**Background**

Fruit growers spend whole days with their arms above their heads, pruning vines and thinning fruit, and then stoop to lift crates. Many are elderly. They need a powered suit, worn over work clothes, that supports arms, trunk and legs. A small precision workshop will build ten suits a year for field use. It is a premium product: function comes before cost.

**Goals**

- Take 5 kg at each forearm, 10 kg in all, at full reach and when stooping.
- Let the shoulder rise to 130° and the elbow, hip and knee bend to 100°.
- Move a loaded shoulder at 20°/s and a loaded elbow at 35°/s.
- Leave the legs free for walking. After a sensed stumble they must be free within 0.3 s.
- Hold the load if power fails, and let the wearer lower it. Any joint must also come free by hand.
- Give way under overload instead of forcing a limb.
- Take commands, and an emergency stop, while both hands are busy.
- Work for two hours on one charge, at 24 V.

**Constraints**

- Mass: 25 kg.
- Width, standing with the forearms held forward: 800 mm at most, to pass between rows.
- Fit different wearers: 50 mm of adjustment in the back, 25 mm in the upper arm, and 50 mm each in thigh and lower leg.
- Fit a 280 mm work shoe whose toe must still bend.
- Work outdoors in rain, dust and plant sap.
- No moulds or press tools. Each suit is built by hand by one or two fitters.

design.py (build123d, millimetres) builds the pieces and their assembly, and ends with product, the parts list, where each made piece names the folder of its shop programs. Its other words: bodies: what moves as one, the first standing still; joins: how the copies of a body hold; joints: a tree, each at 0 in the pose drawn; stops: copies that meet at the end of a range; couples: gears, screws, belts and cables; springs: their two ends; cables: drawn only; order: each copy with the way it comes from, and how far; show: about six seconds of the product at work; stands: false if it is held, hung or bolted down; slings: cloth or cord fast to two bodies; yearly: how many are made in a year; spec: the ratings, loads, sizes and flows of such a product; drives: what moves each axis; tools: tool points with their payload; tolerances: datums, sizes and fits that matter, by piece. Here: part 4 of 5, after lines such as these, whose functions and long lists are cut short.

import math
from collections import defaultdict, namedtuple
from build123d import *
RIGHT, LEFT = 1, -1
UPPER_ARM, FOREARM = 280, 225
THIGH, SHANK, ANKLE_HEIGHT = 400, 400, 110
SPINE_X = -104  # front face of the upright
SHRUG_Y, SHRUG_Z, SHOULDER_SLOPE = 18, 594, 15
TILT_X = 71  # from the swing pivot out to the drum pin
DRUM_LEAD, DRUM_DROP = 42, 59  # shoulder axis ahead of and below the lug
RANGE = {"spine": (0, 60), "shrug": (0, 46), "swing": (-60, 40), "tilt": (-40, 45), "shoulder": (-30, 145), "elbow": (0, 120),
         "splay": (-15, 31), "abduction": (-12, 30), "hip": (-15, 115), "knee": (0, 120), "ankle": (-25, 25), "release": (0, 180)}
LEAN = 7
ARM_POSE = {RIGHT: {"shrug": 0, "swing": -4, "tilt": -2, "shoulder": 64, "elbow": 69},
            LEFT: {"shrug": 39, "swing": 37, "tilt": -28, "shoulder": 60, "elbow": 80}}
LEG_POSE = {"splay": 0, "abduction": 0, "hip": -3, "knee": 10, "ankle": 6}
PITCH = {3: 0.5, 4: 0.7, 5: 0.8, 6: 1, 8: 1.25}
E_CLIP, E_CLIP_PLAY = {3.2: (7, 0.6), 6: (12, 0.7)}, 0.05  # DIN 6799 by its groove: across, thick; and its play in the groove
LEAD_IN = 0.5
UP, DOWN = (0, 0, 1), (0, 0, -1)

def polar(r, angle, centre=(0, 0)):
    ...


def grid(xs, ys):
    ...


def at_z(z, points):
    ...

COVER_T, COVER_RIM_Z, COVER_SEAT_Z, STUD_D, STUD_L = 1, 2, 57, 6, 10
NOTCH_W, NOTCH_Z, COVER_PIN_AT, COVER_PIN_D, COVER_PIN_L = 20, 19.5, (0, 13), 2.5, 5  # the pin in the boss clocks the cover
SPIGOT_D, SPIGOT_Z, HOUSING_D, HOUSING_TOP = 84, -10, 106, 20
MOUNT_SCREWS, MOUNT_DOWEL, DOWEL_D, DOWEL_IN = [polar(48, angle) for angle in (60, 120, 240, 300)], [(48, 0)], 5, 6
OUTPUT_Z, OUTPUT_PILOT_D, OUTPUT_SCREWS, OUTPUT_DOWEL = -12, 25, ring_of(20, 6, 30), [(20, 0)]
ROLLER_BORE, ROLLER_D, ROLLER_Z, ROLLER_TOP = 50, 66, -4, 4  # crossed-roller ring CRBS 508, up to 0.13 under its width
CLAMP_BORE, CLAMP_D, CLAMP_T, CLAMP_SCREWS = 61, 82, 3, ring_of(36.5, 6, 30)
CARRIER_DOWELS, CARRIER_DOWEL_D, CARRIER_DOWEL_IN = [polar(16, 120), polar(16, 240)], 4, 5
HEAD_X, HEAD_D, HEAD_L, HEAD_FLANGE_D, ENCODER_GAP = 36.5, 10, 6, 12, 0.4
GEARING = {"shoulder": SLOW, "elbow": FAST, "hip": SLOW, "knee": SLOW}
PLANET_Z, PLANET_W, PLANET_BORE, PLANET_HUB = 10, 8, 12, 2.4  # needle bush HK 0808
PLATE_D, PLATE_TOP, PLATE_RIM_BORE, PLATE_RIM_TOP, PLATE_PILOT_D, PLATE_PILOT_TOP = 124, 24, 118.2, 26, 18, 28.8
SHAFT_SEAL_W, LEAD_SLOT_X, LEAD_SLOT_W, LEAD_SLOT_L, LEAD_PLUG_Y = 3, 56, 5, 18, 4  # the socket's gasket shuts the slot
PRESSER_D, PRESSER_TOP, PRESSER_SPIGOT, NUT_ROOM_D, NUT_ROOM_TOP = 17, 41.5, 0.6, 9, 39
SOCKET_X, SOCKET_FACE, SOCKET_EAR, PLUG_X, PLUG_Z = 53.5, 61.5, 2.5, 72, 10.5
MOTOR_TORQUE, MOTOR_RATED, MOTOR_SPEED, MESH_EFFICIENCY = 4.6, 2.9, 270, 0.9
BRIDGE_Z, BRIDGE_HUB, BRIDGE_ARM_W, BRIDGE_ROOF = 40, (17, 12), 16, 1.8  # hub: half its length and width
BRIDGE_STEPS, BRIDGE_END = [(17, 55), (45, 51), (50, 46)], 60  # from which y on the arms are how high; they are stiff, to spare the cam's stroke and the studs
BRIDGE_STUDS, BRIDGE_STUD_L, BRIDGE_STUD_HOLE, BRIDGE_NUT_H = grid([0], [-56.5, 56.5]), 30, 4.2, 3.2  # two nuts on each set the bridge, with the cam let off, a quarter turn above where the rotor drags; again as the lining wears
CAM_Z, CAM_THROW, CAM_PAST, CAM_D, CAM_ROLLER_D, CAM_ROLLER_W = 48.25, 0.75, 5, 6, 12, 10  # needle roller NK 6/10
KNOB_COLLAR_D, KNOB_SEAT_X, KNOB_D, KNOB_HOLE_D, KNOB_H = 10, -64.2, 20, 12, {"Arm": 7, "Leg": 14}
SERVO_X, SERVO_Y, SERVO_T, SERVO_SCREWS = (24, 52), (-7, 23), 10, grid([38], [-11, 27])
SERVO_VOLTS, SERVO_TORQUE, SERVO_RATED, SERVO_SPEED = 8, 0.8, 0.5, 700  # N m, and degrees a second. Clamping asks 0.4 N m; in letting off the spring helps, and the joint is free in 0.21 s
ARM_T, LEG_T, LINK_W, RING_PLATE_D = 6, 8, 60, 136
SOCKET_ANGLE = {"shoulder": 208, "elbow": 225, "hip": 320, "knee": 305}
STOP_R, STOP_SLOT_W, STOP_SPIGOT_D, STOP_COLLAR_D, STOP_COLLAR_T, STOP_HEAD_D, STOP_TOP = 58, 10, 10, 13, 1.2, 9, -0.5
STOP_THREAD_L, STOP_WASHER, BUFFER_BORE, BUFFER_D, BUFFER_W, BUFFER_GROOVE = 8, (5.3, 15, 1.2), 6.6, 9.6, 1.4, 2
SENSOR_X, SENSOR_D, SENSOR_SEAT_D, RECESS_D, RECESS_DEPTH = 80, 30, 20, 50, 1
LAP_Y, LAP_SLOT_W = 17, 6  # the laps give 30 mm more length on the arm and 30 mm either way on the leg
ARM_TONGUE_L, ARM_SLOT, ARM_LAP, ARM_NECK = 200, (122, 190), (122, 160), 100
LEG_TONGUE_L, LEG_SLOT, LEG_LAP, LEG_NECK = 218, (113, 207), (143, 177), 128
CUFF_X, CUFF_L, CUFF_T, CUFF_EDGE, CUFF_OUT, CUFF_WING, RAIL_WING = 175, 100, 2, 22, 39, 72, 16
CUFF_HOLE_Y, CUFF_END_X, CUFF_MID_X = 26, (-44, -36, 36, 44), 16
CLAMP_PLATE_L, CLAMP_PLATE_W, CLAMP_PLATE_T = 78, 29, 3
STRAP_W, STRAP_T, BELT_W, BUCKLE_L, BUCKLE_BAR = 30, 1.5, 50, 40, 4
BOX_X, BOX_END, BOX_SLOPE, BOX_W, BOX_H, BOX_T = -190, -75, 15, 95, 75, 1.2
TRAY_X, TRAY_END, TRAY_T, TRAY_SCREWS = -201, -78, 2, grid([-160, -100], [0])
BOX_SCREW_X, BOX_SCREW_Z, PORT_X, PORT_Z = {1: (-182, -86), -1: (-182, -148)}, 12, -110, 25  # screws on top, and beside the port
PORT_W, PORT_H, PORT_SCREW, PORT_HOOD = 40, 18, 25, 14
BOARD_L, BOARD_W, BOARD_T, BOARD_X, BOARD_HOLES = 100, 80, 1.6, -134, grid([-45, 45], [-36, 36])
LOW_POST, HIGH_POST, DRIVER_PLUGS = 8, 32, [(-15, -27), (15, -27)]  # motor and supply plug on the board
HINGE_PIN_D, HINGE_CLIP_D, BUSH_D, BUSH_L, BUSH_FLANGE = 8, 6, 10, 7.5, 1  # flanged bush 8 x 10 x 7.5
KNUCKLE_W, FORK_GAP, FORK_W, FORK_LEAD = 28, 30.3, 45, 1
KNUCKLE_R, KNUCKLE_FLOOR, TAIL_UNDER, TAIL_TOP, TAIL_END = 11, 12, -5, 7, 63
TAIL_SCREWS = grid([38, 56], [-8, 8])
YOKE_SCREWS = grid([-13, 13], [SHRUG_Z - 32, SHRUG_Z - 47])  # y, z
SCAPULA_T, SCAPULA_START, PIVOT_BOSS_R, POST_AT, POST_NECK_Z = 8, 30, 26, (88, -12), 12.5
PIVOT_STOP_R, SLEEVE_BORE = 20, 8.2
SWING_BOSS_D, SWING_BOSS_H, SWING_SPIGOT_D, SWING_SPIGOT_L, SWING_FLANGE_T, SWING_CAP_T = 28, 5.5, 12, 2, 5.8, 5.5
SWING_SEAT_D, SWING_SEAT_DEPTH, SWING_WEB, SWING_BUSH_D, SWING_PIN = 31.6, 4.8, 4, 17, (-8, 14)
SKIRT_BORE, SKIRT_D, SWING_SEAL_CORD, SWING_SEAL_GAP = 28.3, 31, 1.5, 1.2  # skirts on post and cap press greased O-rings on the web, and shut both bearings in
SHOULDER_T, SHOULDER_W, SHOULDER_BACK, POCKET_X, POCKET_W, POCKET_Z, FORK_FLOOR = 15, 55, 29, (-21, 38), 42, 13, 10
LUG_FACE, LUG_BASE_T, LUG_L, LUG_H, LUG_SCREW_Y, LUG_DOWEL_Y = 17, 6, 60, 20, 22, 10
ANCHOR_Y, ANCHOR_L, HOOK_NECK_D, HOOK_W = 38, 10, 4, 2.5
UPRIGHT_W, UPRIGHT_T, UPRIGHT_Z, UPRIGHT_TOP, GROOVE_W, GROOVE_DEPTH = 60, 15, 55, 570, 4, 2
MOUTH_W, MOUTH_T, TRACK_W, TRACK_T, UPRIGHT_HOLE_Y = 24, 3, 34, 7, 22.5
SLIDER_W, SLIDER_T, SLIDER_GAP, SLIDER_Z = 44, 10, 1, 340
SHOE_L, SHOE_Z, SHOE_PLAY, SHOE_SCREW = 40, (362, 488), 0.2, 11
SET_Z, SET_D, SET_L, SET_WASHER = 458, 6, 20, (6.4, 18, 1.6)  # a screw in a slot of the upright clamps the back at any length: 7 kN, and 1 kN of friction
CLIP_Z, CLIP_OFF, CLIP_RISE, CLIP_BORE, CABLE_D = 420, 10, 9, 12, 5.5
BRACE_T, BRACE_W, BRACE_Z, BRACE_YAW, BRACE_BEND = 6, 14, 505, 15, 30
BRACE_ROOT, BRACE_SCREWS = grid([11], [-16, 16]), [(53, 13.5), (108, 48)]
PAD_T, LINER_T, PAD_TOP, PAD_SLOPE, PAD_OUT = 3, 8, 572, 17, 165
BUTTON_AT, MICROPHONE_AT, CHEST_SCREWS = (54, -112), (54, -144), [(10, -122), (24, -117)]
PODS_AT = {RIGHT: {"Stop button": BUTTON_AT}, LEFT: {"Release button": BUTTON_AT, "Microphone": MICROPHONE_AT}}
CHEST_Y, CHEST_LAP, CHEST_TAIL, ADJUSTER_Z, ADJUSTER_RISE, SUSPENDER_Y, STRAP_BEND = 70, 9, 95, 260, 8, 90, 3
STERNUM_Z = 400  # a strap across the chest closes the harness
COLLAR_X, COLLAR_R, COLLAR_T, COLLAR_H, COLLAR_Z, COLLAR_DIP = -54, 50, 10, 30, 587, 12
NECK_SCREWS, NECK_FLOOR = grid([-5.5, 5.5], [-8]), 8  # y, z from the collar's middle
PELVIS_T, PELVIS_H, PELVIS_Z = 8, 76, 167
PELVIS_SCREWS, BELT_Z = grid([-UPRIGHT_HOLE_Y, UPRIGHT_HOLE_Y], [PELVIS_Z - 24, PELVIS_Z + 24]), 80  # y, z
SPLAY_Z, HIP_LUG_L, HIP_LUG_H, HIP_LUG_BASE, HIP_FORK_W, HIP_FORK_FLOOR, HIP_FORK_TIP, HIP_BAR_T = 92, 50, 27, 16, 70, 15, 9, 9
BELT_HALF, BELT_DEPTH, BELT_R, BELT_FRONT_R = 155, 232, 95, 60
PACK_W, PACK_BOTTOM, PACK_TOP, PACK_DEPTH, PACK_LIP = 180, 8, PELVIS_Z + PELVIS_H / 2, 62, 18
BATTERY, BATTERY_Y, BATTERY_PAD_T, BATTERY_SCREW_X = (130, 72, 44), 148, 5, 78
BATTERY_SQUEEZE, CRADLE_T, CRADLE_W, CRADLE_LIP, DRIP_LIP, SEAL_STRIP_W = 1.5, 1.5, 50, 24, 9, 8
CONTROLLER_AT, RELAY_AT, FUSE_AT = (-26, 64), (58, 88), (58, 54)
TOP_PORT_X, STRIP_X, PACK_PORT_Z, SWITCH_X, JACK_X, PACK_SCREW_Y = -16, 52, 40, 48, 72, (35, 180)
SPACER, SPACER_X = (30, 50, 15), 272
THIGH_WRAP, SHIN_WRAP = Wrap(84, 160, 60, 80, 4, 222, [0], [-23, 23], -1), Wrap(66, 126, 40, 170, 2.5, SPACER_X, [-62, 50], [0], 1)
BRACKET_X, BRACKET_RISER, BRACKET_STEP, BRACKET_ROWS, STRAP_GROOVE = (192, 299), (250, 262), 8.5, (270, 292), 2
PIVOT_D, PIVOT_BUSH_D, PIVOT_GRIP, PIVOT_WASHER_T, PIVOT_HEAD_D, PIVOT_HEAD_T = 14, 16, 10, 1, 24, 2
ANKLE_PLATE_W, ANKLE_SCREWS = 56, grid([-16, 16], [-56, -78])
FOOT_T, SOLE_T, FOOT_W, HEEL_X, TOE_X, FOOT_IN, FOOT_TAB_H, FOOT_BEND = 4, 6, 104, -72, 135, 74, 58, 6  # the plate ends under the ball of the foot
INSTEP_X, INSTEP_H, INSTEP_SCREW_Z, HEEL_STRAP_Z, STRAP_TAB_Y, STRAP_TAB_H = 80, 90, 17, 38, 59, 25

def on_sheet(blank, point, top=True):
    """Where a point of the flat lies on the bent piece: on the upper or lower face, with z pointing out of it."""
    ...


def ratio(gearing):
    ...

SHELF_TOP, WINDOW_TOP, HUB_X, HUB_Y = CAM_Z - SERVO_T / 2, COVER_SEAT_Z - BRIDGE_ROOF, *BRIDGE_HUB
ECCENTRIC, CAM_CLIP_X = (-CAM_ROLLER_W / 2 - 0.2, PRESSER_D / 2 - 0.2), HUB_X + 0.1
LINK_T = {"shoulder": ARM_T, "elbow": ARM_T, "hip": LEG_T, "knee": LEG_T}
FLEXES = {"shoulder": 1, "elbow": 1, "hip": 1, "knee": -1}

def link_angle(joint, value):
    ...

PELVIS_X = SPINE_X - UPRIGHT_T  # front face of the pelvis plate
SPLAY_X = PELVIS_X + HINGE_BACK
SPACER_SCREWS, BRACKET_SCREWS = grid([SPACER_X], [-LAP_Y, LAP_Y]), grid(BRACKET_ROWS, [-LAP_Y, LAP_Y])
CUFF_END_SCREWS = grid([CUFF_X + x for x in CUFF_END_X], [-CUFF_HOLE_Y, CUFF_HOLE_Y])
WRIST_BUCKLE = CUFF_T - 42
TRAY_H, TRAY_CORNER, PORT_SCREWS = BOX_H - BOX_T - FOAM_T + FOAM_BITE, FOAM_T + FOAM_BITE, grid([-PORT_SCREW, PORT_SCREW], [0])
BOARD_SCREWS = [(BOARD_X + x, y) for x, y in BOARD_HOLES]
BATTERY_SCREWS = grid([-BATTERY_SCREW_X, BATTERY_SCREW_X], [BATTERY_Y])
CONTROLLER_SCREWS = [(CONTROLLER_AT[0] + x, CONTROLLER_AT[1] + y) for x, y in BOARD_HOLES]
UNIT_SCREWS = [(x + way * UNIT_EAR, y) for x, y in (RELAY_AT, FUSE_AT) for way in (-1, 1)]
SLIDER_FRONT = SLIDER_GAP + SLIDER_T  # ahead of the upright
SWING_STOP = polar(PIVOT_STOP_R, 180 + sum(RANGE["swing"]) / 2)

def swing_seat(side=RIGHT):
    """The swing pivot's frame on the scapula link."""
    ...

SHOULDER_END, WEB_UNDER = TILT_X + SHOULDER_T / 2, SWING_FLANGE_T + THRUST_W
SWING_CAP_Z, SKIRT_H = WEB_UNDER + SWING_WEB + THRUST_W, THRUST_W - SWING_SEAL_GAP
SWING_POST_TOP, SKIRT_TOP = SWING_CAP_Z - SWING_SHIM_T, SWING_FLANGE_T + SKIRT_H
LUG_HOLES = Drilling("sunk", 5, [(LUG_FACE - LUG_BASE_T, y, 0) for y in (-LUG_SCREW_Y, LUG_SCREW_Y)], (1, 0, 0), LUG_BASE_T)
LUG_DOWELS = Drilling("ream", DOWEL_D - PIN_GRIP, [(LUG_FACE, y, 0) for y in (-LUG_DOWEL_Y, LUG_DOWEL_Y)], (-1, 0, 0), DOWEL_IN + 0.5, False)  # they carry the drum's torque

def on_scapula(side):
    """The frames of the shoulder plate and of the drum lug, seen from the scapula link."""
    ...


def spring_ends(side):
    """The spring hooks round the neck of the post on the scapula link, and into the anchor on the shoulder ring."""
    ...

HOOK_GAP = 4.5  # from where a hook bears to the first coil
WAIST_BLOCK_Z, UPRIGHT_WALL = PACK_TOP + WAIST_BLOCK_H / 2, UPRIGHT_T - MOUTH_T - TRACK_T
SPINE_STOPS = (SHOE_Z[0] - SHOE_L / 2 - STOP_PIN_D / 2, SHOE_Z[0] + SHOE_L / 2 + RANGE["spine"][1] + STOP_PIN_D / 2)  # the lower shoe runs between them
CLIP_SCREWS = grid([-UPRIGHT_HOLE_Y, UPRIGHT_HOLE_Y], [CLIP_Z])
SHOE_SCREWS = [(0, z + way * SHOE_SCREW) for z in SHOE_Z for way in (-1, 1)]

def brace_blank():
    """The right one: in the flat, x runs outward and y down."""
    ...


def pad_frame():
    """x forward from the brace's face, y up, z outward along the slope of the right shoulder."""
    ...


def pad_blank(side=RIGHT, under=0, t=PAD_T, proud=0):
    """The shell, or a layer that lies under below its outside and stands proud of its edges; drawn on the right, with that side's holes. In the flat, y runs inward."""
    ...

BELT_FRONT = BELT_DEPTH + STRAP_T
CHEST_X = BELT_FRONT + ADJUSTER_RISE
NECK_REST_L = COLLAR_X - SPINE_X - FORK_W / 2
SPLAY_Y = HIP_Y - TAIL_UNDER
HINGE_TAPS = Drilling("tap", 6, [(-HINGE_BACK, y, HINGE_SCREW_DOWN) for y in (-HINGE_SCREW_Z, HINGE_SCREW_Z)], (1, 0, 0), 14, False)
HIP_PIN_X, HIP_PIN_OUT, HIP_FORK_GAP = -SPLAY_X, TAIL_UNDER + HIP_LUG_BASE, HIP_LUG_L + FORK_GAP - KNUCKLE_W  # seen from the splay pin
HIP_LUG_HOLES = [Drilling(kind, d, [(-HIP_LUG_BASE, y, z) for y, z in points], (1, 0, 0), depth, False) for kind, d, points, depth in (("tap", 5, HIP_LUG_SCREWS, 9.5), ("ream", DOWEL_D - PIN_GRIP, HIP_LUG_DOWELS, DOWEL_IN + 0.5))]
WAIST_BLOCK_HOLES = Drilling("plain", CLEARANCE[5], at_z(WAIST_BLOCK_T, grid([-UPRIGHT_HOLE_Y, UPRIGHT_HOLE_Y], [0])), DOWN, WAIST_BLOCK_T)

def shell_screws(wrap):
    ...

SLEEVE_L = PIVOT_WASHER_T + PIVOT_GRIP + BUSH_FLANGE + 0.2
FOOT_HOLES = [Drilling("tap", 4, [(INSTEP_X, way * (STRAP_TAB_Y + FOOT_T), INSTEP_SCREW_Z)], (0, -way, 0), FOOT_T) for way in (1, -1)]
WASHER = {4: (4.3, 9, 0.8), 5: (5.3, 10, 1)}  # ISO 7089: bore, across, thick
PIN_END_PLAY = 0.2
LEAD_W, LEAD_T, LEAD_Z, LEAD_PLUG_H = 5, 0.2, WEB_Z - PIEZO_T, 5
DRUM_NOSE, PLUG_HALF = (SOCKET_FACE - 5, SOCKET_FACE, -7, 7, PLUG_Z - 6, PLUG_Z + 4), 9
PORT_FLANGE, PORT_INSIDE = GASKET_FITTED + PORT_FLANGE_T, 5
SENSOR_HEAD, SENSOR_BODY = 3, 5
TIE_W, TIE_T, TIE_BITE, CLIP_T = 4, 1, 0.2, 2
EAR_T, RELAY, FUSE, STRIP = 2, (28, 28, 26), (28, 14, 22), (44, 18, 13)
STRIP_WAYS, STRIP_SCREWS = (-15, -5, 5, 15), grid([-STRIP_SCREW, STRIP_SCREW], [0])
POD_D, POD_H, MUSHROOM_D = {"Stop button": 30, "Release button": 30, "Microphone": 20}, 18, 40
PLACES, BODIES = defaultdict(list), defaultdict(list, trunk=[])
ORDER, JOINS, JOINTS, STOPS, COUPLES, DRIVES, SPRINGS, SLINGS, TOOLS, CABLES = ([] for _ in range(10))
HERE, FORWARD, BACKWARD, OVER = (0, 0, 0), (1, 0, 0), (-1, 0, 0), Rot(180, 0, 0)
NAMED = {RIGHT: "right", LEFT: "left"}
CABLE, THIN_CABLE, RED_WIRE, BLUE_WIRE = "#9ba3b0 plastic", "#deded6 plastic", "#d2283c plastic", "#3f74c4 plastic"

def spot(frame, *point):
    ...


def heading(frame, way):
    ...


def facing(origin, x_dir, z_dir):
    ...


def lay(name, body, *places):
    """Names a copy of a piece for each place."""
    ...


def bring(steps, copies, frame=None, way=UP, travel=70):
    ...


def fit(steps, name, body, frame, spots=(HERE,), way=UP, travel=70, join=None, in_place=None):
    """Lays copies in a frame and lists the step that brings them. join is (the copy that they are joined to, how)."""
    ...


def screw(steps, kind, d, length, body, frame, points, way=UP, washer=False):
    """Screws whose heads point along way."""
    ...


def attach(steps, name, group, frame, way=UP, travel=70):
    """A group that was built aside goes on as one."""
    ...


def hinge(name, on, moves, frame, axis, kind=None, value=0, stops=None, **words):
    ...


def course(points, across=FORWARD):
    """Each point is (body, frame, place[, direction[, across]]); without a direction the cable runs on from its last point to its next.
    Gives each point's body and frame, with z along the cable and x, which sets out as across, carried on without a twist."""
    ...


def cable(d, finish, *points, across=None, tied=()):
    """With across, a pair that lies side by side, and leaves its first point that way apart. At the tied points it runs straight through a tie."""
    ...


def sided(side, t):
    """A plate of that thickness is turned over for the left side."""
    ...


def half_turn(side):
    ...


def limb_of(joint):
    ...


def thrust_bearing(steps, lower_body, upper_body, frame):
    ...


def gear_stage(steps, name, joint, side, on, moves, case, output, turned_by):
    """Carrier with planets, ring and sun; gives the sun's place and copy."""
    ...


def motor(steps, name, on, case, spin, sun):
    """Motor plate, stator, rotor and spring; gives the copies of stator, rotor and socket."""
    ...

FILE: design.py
def release(steps, name, on, case, socket):
    """Bridge, camshaft and servo; gives the camshaft's body, frame and copy."""
    body, group, across = f"{name} release", [], case * facing((0, 0, CAM_Z), DOWN, FORWARD)
    cam = across * Rot(0, 0, -CAM_PAST)
    bridge = fit(group, "Cam bridge", on, case)
    fit(group, "Cover stud", on, case, [(0, 0, WINDOW_TOP)], DOWN, 30, (bridge, "press"))
    fit(group, f"Dowel {COVER_PIN_D}x{COVER_PIN_L}", on, case, at_z(COVER_SEAT_Z + COVER_T - COVER_PIN_L, [COVER_PIN_AT]), join=(bridge, "press"))
    fit(group, "Small needle bush", on, across, [(0, 0, PRESSER_D / 2)], DOWN, 40, (bridge, "press"))
    fit(group, "Needle bush", on, across, [(0, 0, -PRESSER_D / 2 - PLANET_W)], DOWN, 20, (bridge, "press"))
    fit(group, "Cam roller", body, across, [Rot(0, 0, -CAM_PAST) * Pos(CAM_THROW, 0, -CAM_ROLLER_W / 2)], FORWARD, 20)
    shaft = fit(group, "Camshaft", body, cam, way=DOWN, travel=45)
    fit(group, "Camshaft clip", body, cam, [(0, 0, CAM_CLIP_X + E_CLIP_PLAY / 2)], BACKWARD, 15)
    servo = lay("Servo case", on, case) + lay("Servo output", body, cam)
    bring(group, servo, case, FORWARD, 30)
    screw(group, "Button", 3, 5, on, case, at_z(SHELF_TOP + EAR_T, SERVO_SCREWS))
    fit(steps, "Bridge nut", on, case, at_z(BRIDGE_Z - BRIDGE_NUT_H, BRIDGE_STUDS))
    attach(steps, f"{name} bridge", group, case)
    fit(steps, "Bridge nut", on, case, at_z(BRIDGE_STEPS[-1][1], BRIDGE_STUDS))
    fit(steps, "Lead plug", on, case, [(0, LEAD_PLUG_Y, 0)], join=(socket, "press"))
    cable(1.6, "black rubber", (on, case, (SERVO_X[1], LEAD_PLUG_Y, CAM_Z), FORWARD), (on, case, (LEAD_SLOT_X + 1, LEAD_PLUG_Y, CAM_Z - 6), DOWN), (on, case, (LEAD_SLOT_X, LEAD_PLUG_Y, PLATE_TOP + LEAD_PLUG_H), DOWN))
    hinge(body, on, body, cam, UP, "release")
    DRIVES.append({"joint": body, "by": servo, "rated": SERVO_RATED, "peak": SERVO_TORQUE, "speed": SERVO_SPEED})
    return body, cam, shaft


def drum(joint, side, on, moves, base, value):
    """One joint drum: gives its steps, the housing's frame and the output's frame."""
    name, steps, gearing = f"{NAMED[side]} {joint}", [], GEARING[joint]
    case, output = base * Rot(0, 0, side * SOCKET_ANGLE[joint]), base * Rot(0, 0, side * link_angle(joint, value))
    hinge(name, on, moves, base, (0, 0, side * FLEXES[joint]), joint, value)
    housing = fit(steps, "Housing", on, case)
    fit(steps, "Dowel 5x12", on, case, at_z(-DOWEL_IN, MOUNT_DOWEL), DOWN, join=(housing, "press"))
    fit(steps, "Output seal", on, case, [(0, 0, SPIGOT_Z + LEAD_IN)], DOWN, join=(housing, "press"))
    fit(steps, "Magnet ring", on, case, way=DOWN, join=(housing, "glue"))
    bring(steps, lay("Roller outer ring", on, case) + lay("Roller inner ring", moves, output), case)
    fit(steps, "Bearing clamp", on, case, [(0, 0, ROLLER_TOP)])
    screw(steps, "Button", 3, 8, on, case, at_z(ROLLER_TOP + CLAMP_T, CLAMP_SCREWS))
    flange = fit(steps, "Output flange", moves, output, way=DOWN)
    fit(steps, "Dowel 5x12", moves, output, at_z(OUTPUT_Z - DOWEL_IN, OUTPUT_DOWEL), DOWN, join=(flange, "press"))
    fit(steps, "Dowel 4x10", moves, output, at_z(ROLLER_TOP - CARRIER_DOWEL_IN, CARRIER_DOWELS), join=(flange, "press"))
    spin, sun = gear_stage(steps, name, joint, side, on, moves, case, output, side * (link_angle(joint, value) - SOCKET_ANGLE[joint]))
    stator, rotor, socket = motor(steps, name, on, case, spin, sun)
    lever, cam, shaft = release(steps, name, on, case, socket)
    cover = fit(steps, "Drum cover", on, case)
    fit(steps, "Cover nut", on, case, [(0, 0, COVER_SEAT_Z + COVER_T)])
    fit(steps, "Knob seal", on, case, [facing((KNOB_SEAT_X, 0, CAM_Z), DOWN, FORWARD)], BACKWARD, 10, (cover, "press"))
    fit(steps, f"{limb_of(joint)} knob", lever, cam, way=DOWN, travel=20, join=(shaft, "press"))
    fit(steps, "Drum plug", on, case, way=(1, 0, 0), travel=20, join=(socket, "press"))  # a push-pull latch holds it
    at_joint = lambda torque: round(torque * ratio(gearing) * MESH_EFFICIENCY, 1)
    # The brake is the motor's own friction face, which holds without power until the release lets its preload off
    DRIVES.append({"joint": name, "by": [stator, rotor], "rated": at_joint(MOTOR_RATED), "peak": at_joint(MOTOR_TORQUE), "speed": round(MOTOR_SPEED / ratio(gearing), 1), "brake": True})
    return steps, case, output


def mount_drum(steps, piece, joint, side, on, moves, base, value, driven):
    """A ring plate with its drum, and the link on the drum's output; gives the frames of housing and output."""
    t, (group, case, output) = LINK_T[joint], drum(joint, side, on, moves, base, value)
    fit(steps, piece, on, base, [sided(side, t)])
    attach(steps, f"{NAMED[side]} {joint} drum", group, base)
    screw(steps, "Button", 5, 16, on, case, at_z(-t, MOUNT_SCREWS), DOWN)
    link = fit(group := [], driven, moves, output, [(0, 0, OUTPUT_Z)])
    fit(group, "Strain sensor", moves, output, [(SENSOR_X, 0, OUTPUT_Z - RECESS_DEPTH)], join=(link, "press"))
    fit(group, "Read head", moves, output, [(HEAD_X, 0, OUTPUT_Z)], join=(link, "glue"))
    fit(group, f"{limb_of(joint)} stop pin", moves, output, [(STOP_R, 0, 0)], join=(link, "press"))
    fit(group, "Stop washer", moves, output, [(STOP_R, 0, OUTPUT_Z - t - STOP_WASHER[2])], DOWN, 6)
    screw(group, "Button", 5, 8, moves, output, [(STOP_R, 0, OUTPUT_Z - t - STOP_WASHER[2])], DOWN)
    fit(group, "Buffer", moves, output, [(STOP_R, 0, -t / 2)], in_place="opened")  # it is stretched over the pin's end
    attach(steps, f"{NAMED[side]} {joint} link", group, base, DOWN)
    screw(steps, "Button", 5, 16, moves, output, at_z(OUTPUT_Z - t, OUTPUT_SCREWS), DOWN)
    return case, output


def port(steps, body, frame):
    fit(steps, "Port gasket", body, frame, travel=20)
    socket = fit(steps, "Box socket", body, frame, travel=20)
    screw(steps, "Button", 3, 6, body, frame, at_z(PORT_FLANGE, PORT_SCREWS))
    fit(steps, "Box plug", body, frame, travel=20, join=(socket, "press"))  # a latch holds it
    return frame


def clinch_nuts(steps, body, frame, points, tray):
    """Nuts on the far side of a tray's wall; the frame lies on the side that the screws come from."""
    fit(steps, "Clinch nut", body, frame, [Pos(*point, -TRAY_T) * OVER for point in points], DOWN, 5, (tray, "press"))


def driver_box(steps, side, body, frame):
    """The box on an upper arm or a thigh, with a board for each of its two drums; gives its port's frame."""
    hand, wall, z = NAMED[side].capitalize(), BOX_W / 2 - BOX_T, TRAY_T
    on_side = lambda way, x, height: frame * facing((x, way * wall, height), FORWARD, (0, way, 0))
    tray, mouth = fit(group := [], f"{hand} box tray", body, frame), on_side(-side, PORT_X, PORT_Z)
    fit(group, "Clinch standoff", body, frame, at_z(0, BOARD_SCREWS), DOWN, 12, (tray, "press"))
    clinch_nuts(group, body, mouth, PORT_SCREWS, tray)
    for way in (1, -1):
        clinch_nuts(group, body, on_side(way, 0, BOX_SCREW_Z), grid(BOX_SCREW_X[side * way], [0]), tray)
    attach(steps, f"{body} tray", group, frame)
    screw(steps, "Button", 5, 8, body, frame, at_z(TRAY_T, TRAY_SCREWS), washer=True)
    port(steps, body, mouth)
    for length in (LOW_POST, HIGH_POST):
        if length == HIGH_POST:
            fit(steps, "Standoff", body, frame, at_z(z, BOARD_SCREWS))
        fit(steps, "Driver board", body, frame, [Pos(BOARD_X, 0, z + length) * half_turn(side)])
        z += length + BOARD_T
        for x, y in DRIVER_PLUGS:
            pin, gap = PORT_X + side * x / 2 - 9, side * (3.6 - wall)
            straight, over_the_edge = [((pin, side * (PORT_INSIDE - wall), PORT_Z + 6), (0, side, 0))], [((pin, gap, PORT_Z + PORT_H / 2), UP), ((pin, gap, z + 10), UP)]
            cable(2.5, CABLE, *((body, frame, *point) for point in [*(straight if length == LOW_POST else over_the_edge), ((BOARD_X + side * x, side * y, z), DOWN)]))
    screw(steps, "Button", 3, 6, body, frame, at_z(z, BOARD_SCREWS))
    cover = fit(group := [], f"{hand} box cover", body, frame)
    fit(group, "Box seal", body, frame, [facing(HERE, FORWARD, (0, -1, 0))], DOWN, 90, (cover, "glue"))
    attach(steps, f"{body} cover", group, frame, travel=90)
    for way in (1, -1):
        screw(steps, "Button", 3, 5, body, frame, [(x, way * BOX_W / 2, BOX_SCREW_Z) for x in BOX_SCREW_X[side * way]], (0, way, 0))
    return mouth


def bushed(steps, piece, body, frame, width=KNUCKLE_W):
    copy = fit(steps, piece, body, frame)
    for way in (1, -1):
        fit(steps, "Hinge bush", body, frame, [facing((0, way * width / 2, 0), (1, 0, 0), (0, way, 0))], (0, way, 0), 20, (copy, "press"))
    return copy


def hinge_pin(steps, body, frame, way, grip):
    """A pin along the frame's y, with its head toward way. Its clip comes from the frame's z."""
    seat = frame * facing((0, way * grip / 2, 0), DOWN, (0, way, 0))
    fit(steps, f"Hinge pin 8x{grip}", body, seat, travel=grip + 8)
    fit(steps, "Hinge clip", body, seat, [(0, 0, -grip - PIN_END_PLAY - E_CLIP[HINGE_CLIP_D][1] - E_CLIP_PLAY / 2)], BACKWARD, 15)


def dowels(steps, body, frame, holes, piece):
    """Dowels that are pressed into a piece's holes."""
    out = tuple(-Vector(holes.way))
    fit(steps, "Dowel 5x12", body, frame, [Plane(place, z_dir=out).location * Pos(0, 0, -DOWEL_IN) for place in holes.places], out, 20, (piece, "press"))


def cuff(steps, side, body, forearm):
    frame = forearm * Pos(CUFF_X, 0, OUTPUT_Z)
    fit(steps, "Cuff", body, frame, [half_turn(side)], (0, side, 0))
    fit(steps, "Cuff rail", body, frame, [half_turn(-side)], (0, -side, 0))
    screw(steps, "Button", 3, 8, body, forearm, at_z(OUTPUT_Z + CUFF_T, CUFF_END_SCREWS))
    fit(steps, "Clamp plate", body, frame, [(-CUFF_MID_X, 0, CUFF_T)])
    screw(steps, "Button", 4, 10, body, frame, at_z(CUFF_T + CLAMP_PLATE_T, grid([-CUFF_MID_X], [-CUFF_HOLE_Y, CUFF_HOLE_Y])))
    across = frame * facing((CUFF_MID_X, 0, 0), (0, side, 0), (side, 0, 0))
    strap = fit(steps, "Wrist strap", body, across, in_place="wound")
    screw(steps, "Button", 4, 10, body, frame, [(CUFF_MID_X, -side * CUFF_HOLE_Y, CUFF_T + STRAP_T)], washer=True)
    fit(steps, "Buckle", body, across * facing((CUFF_OUT, WRIST_BUCKLE, 0), (0, 1, 0), (1, 0, 0)), travel=20, join=(strap, "sew"))  # at each buckle one end is sewn round a bar and the other drawn through to set the length


def wrap_leg(steps, name, wrap, side, body, frame, screw_length):
    """Shell, liner and straps on a spacer or bracket; gives the last strap's copy."""
    across = frame * facing((wrap.x, 0, -SPACER[2]), (0, side * wrap.front, 0), (-side * wrap.front, 0, 0))
    shell = fit(group := [], f"{name} shell", body, across)
    fit(group, f"{name} liner", body, across, travel=wrap.height + 10, join=(shell, "glue"))
    attach(steps, f"{body} shell", group, frame, DOWN, 20)
    screw(steps, "Button", 5, screw_length, body, frame, at_z(-SPACER[2] - wrap.t, shell_screws(wrap)), DOWN)
    for level in (across * Pos(0, 0, -side * wrap.front * along) for along in wrap.straps):
        strap = fit(steps, f"{name} strap", body, level, join=(shell, "glue"), in_place="wound")
        fit(steps, "Buckle", body, level * facing((-wrap.half, wrap.depth / 2, 0), (0, 1, 0), (-1, 0, 0)), travel=20, join=(strap, "sew"))
    return strap


HIP_Z = ANKLE_HEIGHT + THIGH * math.cos(math.radians(LEAN + LEG_POSE["hip"])) + SHANK * math.cos(math.radians(LEG_POSE["ankle"]))
TRUNK = Pos(0, 0, HIP_Z) * Rot(0, -LEAN, 0)
SPINE = TRUNK * Pos(SPINE_X, 0, 0)
PACK = TRUNK * facing((PELVIS_X - PELVIS_T, 0, 0), (0, -1, 0), (-1, 0, 0))
FRONT = facing(HERE, (0, 1, 0), FORWARD)  # x to the left, y up, z forward
Limb = namedtuple("Limb", "mount middle end upper_case lower_case upper lower port")  # its three bodies, and their frames

def arm(side, yoke):
    hand, pose, steps = NAMED[side], ARM_POSE[side], []
    scapula, plate, mount, upper, fore = (f"{hand} {body}" for body in ("scapula", "shoulder plate", "shoulder mount", "upper arm", "forearm"))
    fork = SPINE * Pos(0, -side * SHRUG_Y, SHRUG_Z) * Rot(0, 0, -90 * side)
    link = fork * Rot(0, SHOULDER_SLOPE - pose["shrug"], 0)
    seat = link * Pos(0, 0, TAIL_UNDER) * swing_seat(side)
    top, lug = (link * place for place in on_scapula(side))
    base = lug * Pos(LUG_FACE + ARM_T, side * DRUM_LEAD, -DRUM_DROP) * Rot(0, 0, 90 * side) * Rot(90 * side, 0, 0)

    knuckle = bushed(steps, "Knuckle", scapula, link)
    blade = fit(steps, f"{hand.capitalize()} scapula link", scapula, link, [(0, 0, TAIL_UNDER)], DOWN)
    screw(steps, "Button", 5, 20, scapula, link, at_z(TAIL_TOP, TAIL_SCREWS))
    fit(steps, "Spring post", scapula, link, [(POST_AT[0], side * POST_AT[1], TAIL_UNDER)])
    pin = fit(steps, "Long stop pin", scapula, seat, [(SWING_STOP[0], side * SWING_STOP[1], SWING_PIN[0])], join=(blade, "press"))
    fit(steps, "Swing post", scapula, seat)
    thrust_bearing(steps, scapula, plate, seat * Pos(0, 0, SWING_FLANGE_T))
    fit(steps, "Swing seal", scapula, seat, [(0, 0, WEB_UNDER - SWING_SEAL_GAP / 2)])
    shoulder = fit(group := [], f"{hand.capitalize()} shoulder plate", plate, top)
    fit(group, "Swing bush", plate, seat, [(0, 0, WEB_UNDER)], join=(shoulder, "press"))
    attach(steps, plate, group, seat)
    thrust_bearing(steps, plate, scapula, seat * Pos(0, 0, WEB_UNDER + SWING_WEB))
    fit(steps, "Swing seal", scapula, seat, [(0, 0, WEB_UNDER + SWING_WEB + SWING_SEAL_GAP / 2)])
    fit(steps, "Swing shim", scapula, seat, [(0, 0, SWING_POST_TOP)])
    fit(steps, "Swing cap", scapula, seat, [(0, 0, SWING_CAP_Z)])
    screw(steps, "Sunk", 8, 35, scapula, seat, [(0, 0, SWING_CAP_Z + SWING_CAP_T)])
    attach(ORDER, f"{hand} linkage", steps, fork)
    hinge_pin(ORDER, "slider", fork, -side, FORK_W)

    upper_case, upper_arm = mount_drum(steps := [], "Shoulder ring", "shoulder", side, mount, upper, base, pose["shoulder"], "Arm tongue")
    eye = bushed(group := [], "Drum lug", mount, lug)
    dowels(group, mount, lug, LUG_DOWELS, eye)
    attach(steps, f"{hand} lug", group, base, DOWN)
    screw(steps, "Sunk", 5, 12, mount, lug, LUG_HOLES.places, BACKWARD)
    elbow = upper_arm * Pos(UPPER_ARM, 0, OUTPUT_Z + ARM_T)
    lower_case, forearm = mount_drum(group := [], "Elbow ring", "elbow", side, upper, fore, elbow, pose["elbow"], "Forearm link")
    cuff(group, side, fore, forearm)
    attach(steps, f"{hand} elbow", group, elbow, FORWARD, 120)
    screw(steps, "Button", 5, 12, upper, upper_arm, at_z(OUTPUT_Z - ARM_T, grid(ARM_LAP, [-LAP_Y, LAP_Y])), DOWN, washer=True)
    mouth = driver_box(steps, side, upper, elbow)
    attach(ORDER, f"{hand} arm", steps, top, FORWARD, 40)
    hinge_pin(ORDER, plate, top * Pos(TILT_X, 0, SHOULDER_T / 2), -side, SHOULDER_W)
    fit(ORDER, "Spring anchor", mount, lug * facing((LUG_FACE, -side * ANCHOR_Y, 0), UP, BACKWARD), travel=10)

    start, end = spring_ends(side)
    spring = fit(ORDER, f"{hand.capitalize()} spring", scapula, link, [Plane(start, z_dir=end - start).location * Pos(0, 0, HOOK_GAP)], travel=30)
    SPRINGS.append({"copy": spring, "from": [scapula, spot(link, *start)], "to": [mount, spot(link, *end)]})
    hinge(f"{hand} shrug", "slider", scapula, link, (0, -1, 0), "shrug", pose["shrug"], [knuckle, yoke], holds_by="load", after={f"{hand} tilt": -pose["tilt"], f"{hand} swing": -pose["swing"]})
    hinge(f"{hand} swing", scapula, plate, seat, (0, 0, side), "swing", pose["swing"], [shoulder, pin], holds_by="load", after={f"{NAMED[-side]} swing": -ARM_POSE[-side]["swing"]})
    hinge(f"{hand} tilt", plate, mount, lug, (0, -1, 0), "tilt", pose["tilt"], [eye, shoulder], holds_by="load", after={f"{hand} swing": -pose["swing"]})
    TOOLS.append({"on": f"Cuff-{len(PLACES['Cuff'])}", "at": spot(forearm, CUFF_X + CUFF_MID_X, 0, OUTPUT_Z - CUFF_WING / 2), "payload_kg": 5})
    return Limb(mount, upper, fore, upper_case, lower_case, upper_arm, forearm, mouth)


def foot(side, body, ankle):
    steps, sole = [], ankle * Rot(-90 * side, 0, 0) * Pos(0, side * FOOT_IN, SOLE_T - ANKLE_HEIGHT)
    plate = fit(steps, f"{NAMED[side].capitalize()} foot plate", body, sole)
    fit(steps, "Sole", body, sole, [(0, 0, -SOLE_T)], DOWN, join=(plate, "glue"))
    upright = fit(steps, "Ankle plate", body, ankle * half_turn(side))
    fit(steps, "Pivot bush", body, ankle, [(0, 0, PIVOT_GRIP)], join=(upright, "press"))
    screw(steps, "Button", 5, 12, body, ankle * half_turn(side), at_z(-FOOT_T, ANKLE_SCREWS), DOWN)
    hoop, heel, insteps, heels = sole * Pos(INSTEP_X, 0, 0) * FRONT, sole * Pos(0, 0, HEEL_STRAP_Z), [], []
    for way, holes in zip((1, -1), FOOT_HOLES):
        insteps.append(fit(steps, "Instep strap", body, hoop, [Rot(0, 90 - 90 * way, 0)], (way, 0, 0), 5))
        screw(steps, "Button", 4, 6, body, sole, [(x, y + way * STRAP_T, z) for x, y, z in holes.places], (0, way, 0), washer=True)
        heels.append(fit(steps, "Heel strap", body, heel, [Rot(90 - 90 * way, 0, 0)], join=(insteps[-1], "sew"), in_place="wound"))
    for frame, halves in ((hoop * facing((0, INSTEP_H, 0), FORWARD, (0, 1, 0)), insteps), (heel * facing((HEEL_X, 0, 0), (0, 1, 0), BACKWARD), heels)):
        JOINS.append([fit(steps, "Buckle", body, frame, travel=20, join=(halves[0], "sew")), halves[1], "sew"])
    return steps, upright


def leg(side, belt):
    hand, pose = NAMED[side], LEG_POSE
    carrier, mount, thigh, shin, shoe = (f"{hand} {body}" for body in ("hip arm", "hip mount", "thigh", "shank", "foot"))
    fork = TRUNK * Pos(SPLAY_X, -side * SPLAY_Y, SPLAY_Z) * Rot(90 * side, 0, 0)
    link = fork * Rot(0, -pose["splay"], 0)
    cheeks = link * facing((HIP_PIN_X, 0, HIP_PIN_OUT), UP, (0, side, 0))
    lug = cheeks * Rot(0, -pose["abduction"], 0)
    base = lug * facing((-HIP_LUG_BASE, 0, -SPLAY_Z), (0, side, 0), FORWARD)
    jaws = fit(ORDER, "Hip hinge", "trunk", fork, way=FORWARD)
    screw(ORDER, "Cap", 6, 20, "trunk", fork, [(x - PELVIS_T, y, z) for x, y, z in HINGE_TAPS.places], BACKWARD)

    upper_case, upper = mount_drum(steps := [], "Hip ring", "hip", side, mount, thigh, base, pose["hip"], "Leg tongue")
    eye = bushed(group := [], "Hip lug", mount, lug, HIP_LUG_L)
    dowels(group, mount, lug, HIP_LUG_HOLES[1], eye)
    attach(steps, f"{hand} hip lug", group, base)
    screw(steps, "Button", 5, 16, mount, lug, [(x - LEG_T, y, z) for x, y, z in HIP_LUG_HOLES[0].places], BACKWARD)
    knuckle = bushed(group := [], "Hip arm", carrier, link)
    attach(steps, carrier, group, link)
    hinge_pin(steps, carrier, cheeks, side, HIP_FORK_W)
    knee, lap = upper * Pos(THIGH, 0, OUTPUT_Z + LEG_T), at_z(OUTPUT_Z - LEG_T, grid(LEG_LAP, [-LAP_Y, LAP_Y]))
    lower_case, lower = mount_drum(group := [], "Thigh link", "knee", side, thigh, shin, knee, pose["knee"], "Leg tongue")
    bar = fit(group, "Shank link", shin, lower, [(0, 0, OUTPUT_Z + LEG_T)])
    screw(group, "Button", 5, 16, shin, lower, lap, DOWN, washer=True)
    seat = lower * Pos(SHANK, 0, OUTPUT_Z + LEG_T)
    pin = fit(group, "Stop pin", shin, seat, [(PIVOT_STOP_R, 0, -LEG_T)], join=(bar, "press"))
    fit(group, "Pivot washer", shin, seat)
    ankle = seat * Pos(0, 0, PIVOT_WASHER_T) * Rot(0, 0, side * (90 + pose["ankle"]))
    shoe_steps, upright = foot(side, shoe, ankle)
    attach(group, shoe, shoe_steps, ankle, travel=15)
    fit(group, "Pivot sleeve", shin, seat, travel=20)
    screw(group, "Button", 8, 22, shin, seat, [(0, 0, SLEEVE_L + PIVOT_HEAD_T)])
    attach(steps, f"{hand} knee", group, knee, FORWARD, 120)
    screw(steps, "Button", 5, 16, thigh, upper, lap, DOWN, washer=True)
    mouth = driver_box(steps, side, thigh, knee)
    fit(steps, "Thigh bracket", thigh, upper, [(0, 0, OUTPUT_Z)], DOWN, 20)
    screw(steps, "Button", 5, 16, thigh, upper, at_z(OUTPUT_Z - BRACKET_STEP, BRACKET_SCREWS), DOWN)
    strap = wrap_leg(steps, "Thigh", THIGH_WRAP, side, thigh, upper * Pos(0, 0, OUTPUT_Z), 10)
    fit(steps, "Spacer", shin, lower, [(SPACER_X, 0, OUTPUT_Z - SPACER[2])], DOWN, 20)
    wrap_leg(steps, "Shin", SHIN_WRAP, side, shin, lower * Pos(0, 0, OUTPUT_Z), 25)
    attach(ORDER, f"{hand} leg", steps, link)
    hinge_pin(ORDER, "trunk", fork, side, FORK_W)
    suspender = fit(ORDER, "Suspender", "trunk", TRUNK * facing((0, -side * SUSPENDER_Y, 0), FORWARD, (0, -1, 0)), join=(belt, "sew"), in_place="threaded")
    JOINS.append([suspender, strap, "sew"])
    SLINGS.append([suspender, "trunk", thigh])
    hinge(f"{hand} splay", "trunk", carrier, link, (0, -1, 0), "splay", pose["splay"], [knuckle, jaws], holds_by="load")
    hinge(f"{hand} abduction", carrier, mount, lug, (0, -1, 0), "abduction", pose["abduction"], [eye, knuckle], holds_by="load", after={f"{NAMED[-side]} abduction": 20})
    hinge(f"{hand} ankle", shin, shoe, ankle, (0, 0, side), "ankle", pose["ankle"], [upright, pin], holds_by="load")
    return Limb(mount, thigh, shin, upper_case, lower_case, upper, lower, mouth)


def on_wall(x, top):
    """A place on the waist box's top or bottom wall, with z pointing out of it."""
    return PACK * facing((x, PACK_TOP if top else PACK_BOTTOM, PACK_PORT_Z), FORWARD, (0, 1 if top else -1, 0))


def waist():
    """Pelvis plate, upright and waist box; gives the upright's copy."""
    fit(ORDER, "Pelvis plate", "trunk", PACK)
    upright = fit(ORDER, "Upright", "trunk", SPINE, way=FORWARD)
    tray = fit(group := [], "Waist tray", "trunk", PACK)
    fit(group, "Clinch standoff", "trunk", PACK, at_z(0, CONTROLLER_SCREWS), DOWN, 12, (tray, "press"))
    clinch_nuts(group, "trunk", PACK * Pos(0, 0, TRAY_T), UNIT_SCREWS, tray)
    for frame, points in ((on_wall(TOP_PORT_X, True), PORT_SCREWS), (on_wall(0, False), PORT_SCREWS), (on_wall(STRIP_X, True), STRIP_SCREWS)):
        clinch_nuts(group, "trunk", frame, points, tray)
    for way in (1, -1):
        clinch_nuts(group, "trunk", PACK * facing((way * PACK_W / 2, 0, BOX_SCREW_Z), (0, 1, 0), (way, 0, 0)), grid(PACK_SCREW_Y, [0]), tray)
    attach(ORDER, "waist tray", group, PACK)
    screw(ORDER, "Button", 5, 20, "trunk", PACK, at_z(TRAY_T, PELVIS_SCREWS))
    bar = PACK * Pos(0, WAIST_BLOCK_Z, -PELVIS_T)
    fit(ORDER, "Waist block", "trunk", bar)
    screw(ORDER, "Cap", 5, 35, "trunk", bar, WAIST_BLOCK_HOLES.places)
    for mouth in (on_wall(TOP_PORT_X, True), on_wall(0, False)):
        port(ORDER, "trunk", mouth)
    fit(ORDER, "Terminal strip", "trunk", on_wall(STRIP_X, True))
    screw(ORDER, "Button", 3, 6, "trunk", on_wall(STRIP_X, True), at_z(EAR_T, STRIP_SCREWS))
    fit(ORDER, "Main switch", "trunk", on_wall(SWITCH_X, False), [(0, 0, -TRAY_T)], DOWN, 32)
    fit(ORDER, "Switch nut", "trunk", on_wall(SWITCH_X, False), travel=30)
    fit(ORDER, "Charge jack", "trunk", on_wall(JACK_X, False), travel=20)
    fit(ORDER, "Jack nut", "trunk", on_wall(JACK_X, False), [Pos(0, 0, -TRAY_T) * OVER], DOWN, 15)
    for name, centre in (("Relay", RELAY_AT), ("Fuse", FUSE_AT)):
        fit(ORDER, name, "trunk", PACK, at_z(TRAY_T, [centre]))
    screw(ORDER, "Button", 3, 6, "trunk", PACK, at_z(TRAY_T + EAR_T, UNIT_SCREWS))
    fit(ORDER, "Controller board", "trunk", PACK, at_z(TRAY_T + LOW_POST, [CONTROLLER_AT]))
    screw(ORDER, "Button", 3, 6, "trunk", PACK, at_z(TRAY_T + LOW_POST + BOARD_T, CONTROLLER_SCREWS))
    floor = PACK * Pos(0, BATTERY_Y, TRAY_T + CRADLE_T)
    cradle = fit(ORDER, "Battery cradle", "trunk", floor, [(0, 0, -CRADLE_T)])
    fit(ORDER, "Battery pad", "trunk", floor, join=(cradle, "glue"))
    fit(ORDER, "Battery", "trunk", floor, [(0, 0, BATTERY_PAD_T - BATTERY_SQUEEZE)])
    fit(ORDER, "Battery strap", "trunk", floor, [facing(HERE, FORWARD, (0, -1, 0))])
    screw(ORDER, "Button", 5, 12, "trunk", PACK, at_z(TRAY_T + CRADLE_T + STRAP_T, BATTERY_SCREWS), washer=True)
    cover = fit(group := [], "Waist cover", "trunk", PACK)
    fit(group, "Waist seal", "trunk", PACK, [facing((0, y, 0), FORWARD, (0, -1, 0)) for y in (PACK_BOTTOM + SEAL_STRIP_W / 2, PACK_TOP - SEAL_STRIP_W / 2)], DOWN, join=(cover, "glue"))
    attach(ORDER, "waist cover", group, PACK)
    for way in (1, -1):
        screw(ORDER, "Button", 3, 5, "trunk", PACK, [(way * (PACK_W / 2 + BOX_T), y, BOX_SCREW_Z) for y in PACK_SCREW_Y], (way, 0, 0))
    clips = [Pos(-UPRIGHT_T, y, z) * facing(HERE, (0, -1, 0), BACKWARD) for y, z in CLIP_SCREWS]
    fit(ORDER, "Cable clip", "trunk", SPINE, clips, BACKWARD)
    screw(ORDER, "Button", 4, 10, "trunk", SPINE, [(-UPRIGHT_T - CLIP_T, y, z) for y, z in CLIP_SCREWS], BACKWARD)
    return upright


def spine(upright):
    """The slider with yoke, braces and setting screw; gives the yoke's copy."""
    steps, face = [], SPINE * Pos(SLIDER_FRONT, 0, 0) * FRONT
    slider = fit(steps, "Slider", "slider", face)
    shoe = fit(steps, "Shoe", "slider", face, at_z(-SLIDER_T, grid([0], SHOE_Z)), DOWN)
    screw(steps, "Sunk", 5, 20, "slider", face, at_z(0, SHOE_SCREWS))
    boss = fit(steps, "Clamp boss", "slider", face, [(0, SET_Z, -SLIDER_T)], DOWN, join=(slider, "press"))
    yoke = fit(steps, "Yoke", "slider", SPINE, [(0, 0, SHRUG_Z)], FORWARD)
    screw(steps, "Button", 5, 20, "slider", SPINE, [(FORK_W / 2, y, z) for y, z in YOKE_SCREWS], FORWARD)
    for side in (RIGHT, LEFT):
        fit(steps, f"{NAMED[side].capitalize()} brace", "slider", SPINE, way=FORWARD)
        screw(steps, "Button", 5, 12, "slider", face, at_z(BRACE_T, [(-side * x, BRACE_Z + y) for x, y in BRACE_ROOT]))
    attach(ORDER, "slider", steps, SPINE, UP, UPRIGHT_TOP - SLIDER_Z + 10)
    pins = [fit(ORDER, "Dowel 6x10", "trunk", SPINE * Pos(-UPRIGHT_T, 0, z) * FRONT, way=DOWN, travel=20, join=(upright, "press")) for z in SPINE_STOPS]
    back = SPINE * facing((-UPRIGHT_T, 0, SET_Z), UP, BACKWARD)
    seat = back * Pos(0, 0, SET_WASHER[2])
    fit(ORDER, "Large washer", "slider", back, travel=6)
    fit(ORDER, "Setting screw", "setting screw", seat, travel=SET_L + 2)
    JOINTS.append({"name": "spine", "type": "slide", "on": "trunk", "moves": "slider", "at": spot(SPINE, 0, 0, SHOE_Z[0]), "axis": heading(SPINE, UP), "range": list(RANGE["spine"]),
                   "after": {"setting screw": 180}, "holds_by": [boss, upright]})
    JOINTS.append({"name": "setting screw", "type": "screw", "on": "slider", "moves": "setting screw", "at": spot(seat), "axis": heading(seat, UP), "pitch": PITCH[SET_D],
                   "range": [0, 360 * (SET_L - UPRIGHT_WALL) / PITCH[SET_D]], "comes_out": True})
    STOPS.extend({"joint": "spine", "at": end, "between": [shoe, pin]} for end, pin in zip(RANGE["spine"], pins))
    return yoke


def mirrored(side, place):
    """A place on the right side, or its twin on the left."""
    flip = lambda v: (v.X, side * v.Y, v.Z)
    return SPINE * facing(flip(place.position), flip(place.x_axis.direction), flip(place.z_axis.direction))


def through_pad(place, length, outside, washer=False):
    """A screw from the wearer's side of a pad, and a dome nut on what lies on the pad's outer face, which is the place."""
    screw(ORDER, "Button", 4, length, "slider", place, [(0, 0, -PAD_T)], DOWN, washer=True)
    if washer:
        fit(ORDER, "Washer M4", "slider", place, [(0, 0, outside)], travel=8)
    fit(ORDER, "Dome nut", "slider", place, [(0, 0, outside + washer * WASHER[4][2])], travel=8)


def harness():
    """Pads, collar, belt and chest straps; gives the frames of buttons and microphone, and the belt's copy."""
    pods, pad = {}, pad_blank()
    on_tongue = lambda side, point: mirrored(side, on_sheet(pad, point, top=False))
    for side in (RIGHT, LEFT):
        hand = NAMED[side].capitalize()
        shell = fit(group := [], f"{hand} pad", "slider", SPINE)
        fit(group, f"{hand} pad liner", "slider", SPINE, way=DOWN, join=(shell, "glue"))
        for unit, point in PODS_AT[side].items():
            pods[unit] = on_tongue(side, point)
            fit(group, unit, "slider", pods[unit])
            screw(group, "Button", 4, 8, "slider", pods[unit], [(0, 0, -PAD_T)], DOWN)
        attach(ORDER, f"{NAMED[side]} pad", group, SPINE, (1, 0, -1), 40)
        for point in BRACE_SCREWS:
            through_pad(mirrored(side, on_sheet(brace_blank(), point)) * OVER, 14, BRACE_T)
    neck = SPINE * Pos(FORK_W / 2, 0, COLLAR_Z)
    rest = fit(ORDER, "Neck rest", "slider", neck, way=FORWARD)
    screw(ORDER, "Cap", 4, 16, "slider", neck, [(NECK_FLOOR, y, z) for y, z in NECK_SCREWS], FORWARD)
    fit(ORDER, "Collar", "slider", neck, [Pos(NECK_REST_L, 0, 0) * Rot(0, COLLAR_DIP, 0)], join=(rest, "glue"))
    belt = fit(ORDER, "Belt", "trunk", SPINE, [(0, 0, BELT_Z)], FORWARD)
    screw(ORDER, "Button", 5, 12, "trunk", SPINE, [(STRAP_T, way * UPRIGHT_HOLE_Y, BELT_Z) for way in (1, -1)], FORWARD, washer=True)
    fit(ORDER, "Waist pad", "trunk", SPINE * Pos(STRAP_T, 0, 0) * FRONT, join=(belt, "glue"))
    fit(ORDER, "Belt buckle", "trunk", SPINE * Pos(BELT_DEPTH, 0, BELT_Z) * FRONT, join=(belt, "sew"))
    sternum, halves = SPINE * Pos(CHEST_X + STRAP_T, 0, STERNUM_Z) * FRONT, []
    for side in (RIGHT, LEFT):
        rising = SPINE * facing((BELT_FRONT, -side * CHEST_Y, 0), UP, FORWARD)
        fit(ORDER, "Cam buckle", "trunk", rising, [(ADJUSTER_Z, 0, 0)], join=(fit(ORDER, "Belt strap", "trunk", rising, join=(belt, "sew")), "sew"))
        strap = fit(ORDER, f"{NAMED[side].capitalize()} chest strap", "slider", SPINE, in_place="threaded")
        for point in CHEST_SCREWS:
            through_pad(on_tongue(side, point), 10, STRAP_T, washer=True)
        halves.append(fit(ORDER, "Sternum strap", "slider", sternum, [half_turn(-side)], join=(strap, "sew")))
    JOINS.append([fit(ORDER, "Buckle", "slider", sternum, travel=20, join=(halves[0], "sew")), halves[1], "sew"])
    return pods, belt


YOKE = spine(waist())
PODS, BELT = harness()
LEGS = {side: leg(side, BELT) for side in (RIGHT, LEFT)}
ARMS = {side: arm(side, YOKE) for side in (RIGHT, LEFT)}


# ================================================================ cables
LEAD_D, WIRE_D, CORE_D, FINE_D, PAIR_PITCH = 3, 2.5, 2, 1.4, 12.5
TOP_PORT, BOTTOM_PORT = on_wall(TOP_PORT_X, True), on_wall(0, False)
CLIP_X = SPINE_X - UPRIGHT_T - CLIP_OFF
# How the cables hang: from the clip to the arm in the trunk's axes, and along a limb as (along it, forward, outward)
# The loops are long enough for all joints of a limb at their ends at once; an arm draws on the slack that lies under its clip.
# The ties in the loops only bind the cables to each other, and go wherever these hang.
ARM_SLACK = {RIGHT: [(-152, 68, 272), (-136, -10, 345)], LEFT: [(-166, 92, 278), (-142, 26, 350)]}
ARM_LOOP = {RIGHT: [(-130, -54, 461), (-123, -106, 476), (-106, -208, 464), (-97, -262, 445), (-76, -320, 399)],
            LEFT: [(-142, 34, 475), (-150, 72, 510), (-120, 132, 553), (-76, 196, 566), (-56, 262, 520)]}
ARM_SAG = {RIGHT: [(24, -126, 98), (98, -133, 100)], LEFT: [(34, -158, 74), (112, -156, 76)]}
LEG_LOOP, THIGH_SAG = [(-170, 26, -58), (-172, 110, -80), (-150, 205, -56), (-90, 248, -58)], [(150, -62, 22), (235, -120, 21)]
BUNDLE_SLOPE = 20


def tie(name, points, k):
    body, at = course(points)[k]
    fit(ORDER, name, body, at.location, in_place="tied")


def limb_cables(side, limb, feed, sag, length, t, outlet, ties=()):
    """Drive supply, bus and logic supply from the waist, two cables to each drum, and a lead from each strain sensor and read head. A wide tie binds the long ones where they meet.
    outlet is the side on which the cables leave the drums' plugs."""
    on = lambda x, y, z, *way: (limb.middle, limb.upper, (x, side * y, z), *((a, side * b, c) for a, b, c in way))
    plug = lambda k, off=0: (limb.middle, limb.port, (k * PAIR_PITCH, off, PORT_HOOD), DOWN)
    leaving = lambda body, case, off=0: (body, case, ((SOCKET_FACE + PLUG_X) / 2, outlet * side * PLUG_HALF, PLUG_Z + off), (0, outlet * side, 0))
    (near, low), port_x, port_y, port_z = sag, length + PORT_X, BOX_T - BOX_W / 2, PORT_Z + OUTPUT_Z + t
    bundle = lambda layer: on(*polar(layer * CABLE_D / 2, 90 - BUNDLE_SLOPE, near), near[2], (*polar(1, -BUNDLE_SLOPE), 0), UP)
    supply = [*feed, bundle(-1), on(low[0] + 3, low[1] - 4, low[2]), plug(0)]
    cable(CABLE_D, CABLE, *supply, across=FORWARD, tied=(*ties, len(feed)))
    hung = lambda k, at: at.y_dir * math.copysign(CABLE_D / 2 if k in (0, *ties, len(feed), len(supply) - 1) else CABLE_D, -at.y_dir.Z)
    cable(CORE_D, CABLE, *((body, Location(), tuple(at.origin + hung(k, at)), tuple(at.z_dir)) for k, (body, at) in enumerate(course(supply))))
    cable(CABLE_D, CABLE, leaving(limb.mount, limb.upper_case), bundle(1), on(low[0] - 3, low[1] + 4, low[2]), plug(-1), across=UP, tied=[1])
    for way, hang in ((1, 0), (-1, 14)):
        turning = [on(length - 40, -74 - hang / 2, port_z - 6 + way * 3, (0, -1, 0))] if outlet > 0 else []
        cable(CABLE_D, CABLE, leaving(limb.middle, limb.lower_case, way * CABLE_D / 2), *turning, on(length - 66, -88 - hang, port_z - 2 + way * 3, BACKWARD), plug(1, way * side * CABLE_D / 2))
    under = OUTPUT_Z - RECESS_DEPTH - SENSOR_BODY
    for x, d, drop in ((SENSOR_X, LEAD_D, 0), (HEAD_X, CORE_D, LEAD_D)):
        end = lambda way: (limb.middle, limb.port, (way * PORT_W / 2, side * (1.5 - drop), PORT_HOOD - 4), (-way, 0, 0))
        cable(d, THIN_CABLE, on(x, 0, under, DOWN), on(x + 4, -14, under - 11 - drop, (0, -1, 0)), on(SENSOR_X + 14, -52, under - drop), on(port_x - 52, port_y - 12, port_z - 6 - drop), end(-1))
        cable(d, THIN_CABLE, (limb.end, limb.lower, (x, 0, under), DOWN), (limb.end, limb.lower, (x - 14, 0, under - 12 - drop), BACKWARD),
              on(length - 10, -12, under + OUTPUT_Z + t - 14 - drop), on(length - 48, -62, under - 10 - drop), on(length - 62, port_y - 20, port_z - 16 - drop), end(1))
    for k in ties:
        tie("Cable tie", feed, k)
    tie("Wide cable tie", [feed[-1], bundle(0)], 1)

def outer_cables():
    trunk = lambda *point: ("trunk", TRUNK, *point)
    for side in (RIGHT, LEFT):
        y = -side * UPRIGHT_HOLE_Y
        feed = [("trunk", TOP_PORT, (side * PAIR_PITCH, 0, PORT_HOOD), UP), *map(trunk, ARM_SLACK[side]), trunk((CLIP_X, y, CLIP_Z + CLIP_RISE - 14), UP),
                trunk((CLIP_X, y, CLIP_Z + CLIP_RISE + 4), UP), *map(trunk, ARM_LOOP[side][:3]), *((ARMS[side].mount, TRUNK, point) for point in ARM_LOOP[side][3:])]
        limb_cables(side, ARMS[side], feed, ARM_SAG[side], UPPER_ARM, ARM_T, 1, (7, 8) if side == RIGHT else (6, 7))
        feed = [("trunk", BOTTOM_PORT, (side * PAIR_PITCH, 0, PORT_HOOD), UP), *(trunk((x, -side * y, z)) for x, y, z in LEG_LOOP)]
        limb_cables(side, LEGS[side], feed, THIGH_SAG, THIGH, LEG_T, -1)

    def over_the_pad(side, unit, apart=0):
        points = [(150, -10, -PODS_AT[side][unit][1] - 2 - apart), (112, 4, 100 + apart), (60, 3, 34 + apart), (16, -7, 4 + apart)]
        return [("slider", PODS[unit], (POD_D[unit] / 2, 0, 6), FORWARD), *(("slider", SPINE, (p.X, side * p.Y, p.Z)) for p in ((pad_frame() * Pos(point)).position for point in points))]

    loop = lambda back: [trunk((CLIP_X - 12 - back, 62, 556)), trunk((CLIP_X - 32 - back, 92, 516), DOWN), trunk((CLIP_X - 20 - back, 66, 468))]  # slack for the spine's slide
    plug = lambda y: ("trunk", TOP_PORT, (0, y, PORT_HOOD), DOWN)
    crossing, wavy = [("slider", SPINE, (27, -12, 534), (0, 1, 0)), ("slider", SPINE, (15, 34, 532))], [trunk((CLIP_X + 6, -13 + 2 * (-1) ** k, 400 - 22 * k)) for k in range(7)]
    cable(CORE_D, THIN_CABLE, *over_the_pad(RIGHT, "Stop button"), *crossing, *loop(2), trunk((CLIP_X - 10, 10, 430), DOWN), trunk((CLIP_X - 22, 4, 320)), plug(3), across=(0, 1, 0))
    cable(CORE_D, THIN_CABLE, *over_the_pad(LEFT, "Release button"), ("slider", SPINE, (10, 41, 543)), *loop(6), trunk((CLIP_X - 14, 10, 430), DOWN), trunk((CLIP_X - 26, 4, 320)), plug(-1), across=(0, 1, 0))
    cable(FINE_D, "black rubber", *over_the_pad(LEFT, "Microphone", 5), ("slider", SPINE, (12, 44, 539)), *loop(-2), trunk((CLIP_X - 4, 6, 436)), *wavy, trunk((CLIP_X - 20, 6, 246)), plug(-5), across=(0, 1, 0))

    for k, (x, finish) in enumerate(zip(STRIP_WAYS, (BLUE_WIRE, BLUE_WIRE, RED_WIRE, RED_WIRE))):
        back = lambda x, y, z, *way: ("trunk", PACK, (x, PACK_TOP + y, PACK_PORT_Z + z), *way)
        start, end = TOP_PORT_X + 12 - 8 * k, STRIP_X + x
        cable(WIRE_D, finish, back(start, PORT_HOOD - 4, PORT_H / 2 - 1, UP), back((start + end) / 2, 12 + 2 * k, 26 + 7 * k, FORWARD), back(end, STRIP[2] / 2, STRIP[1] / 2, DOWN))
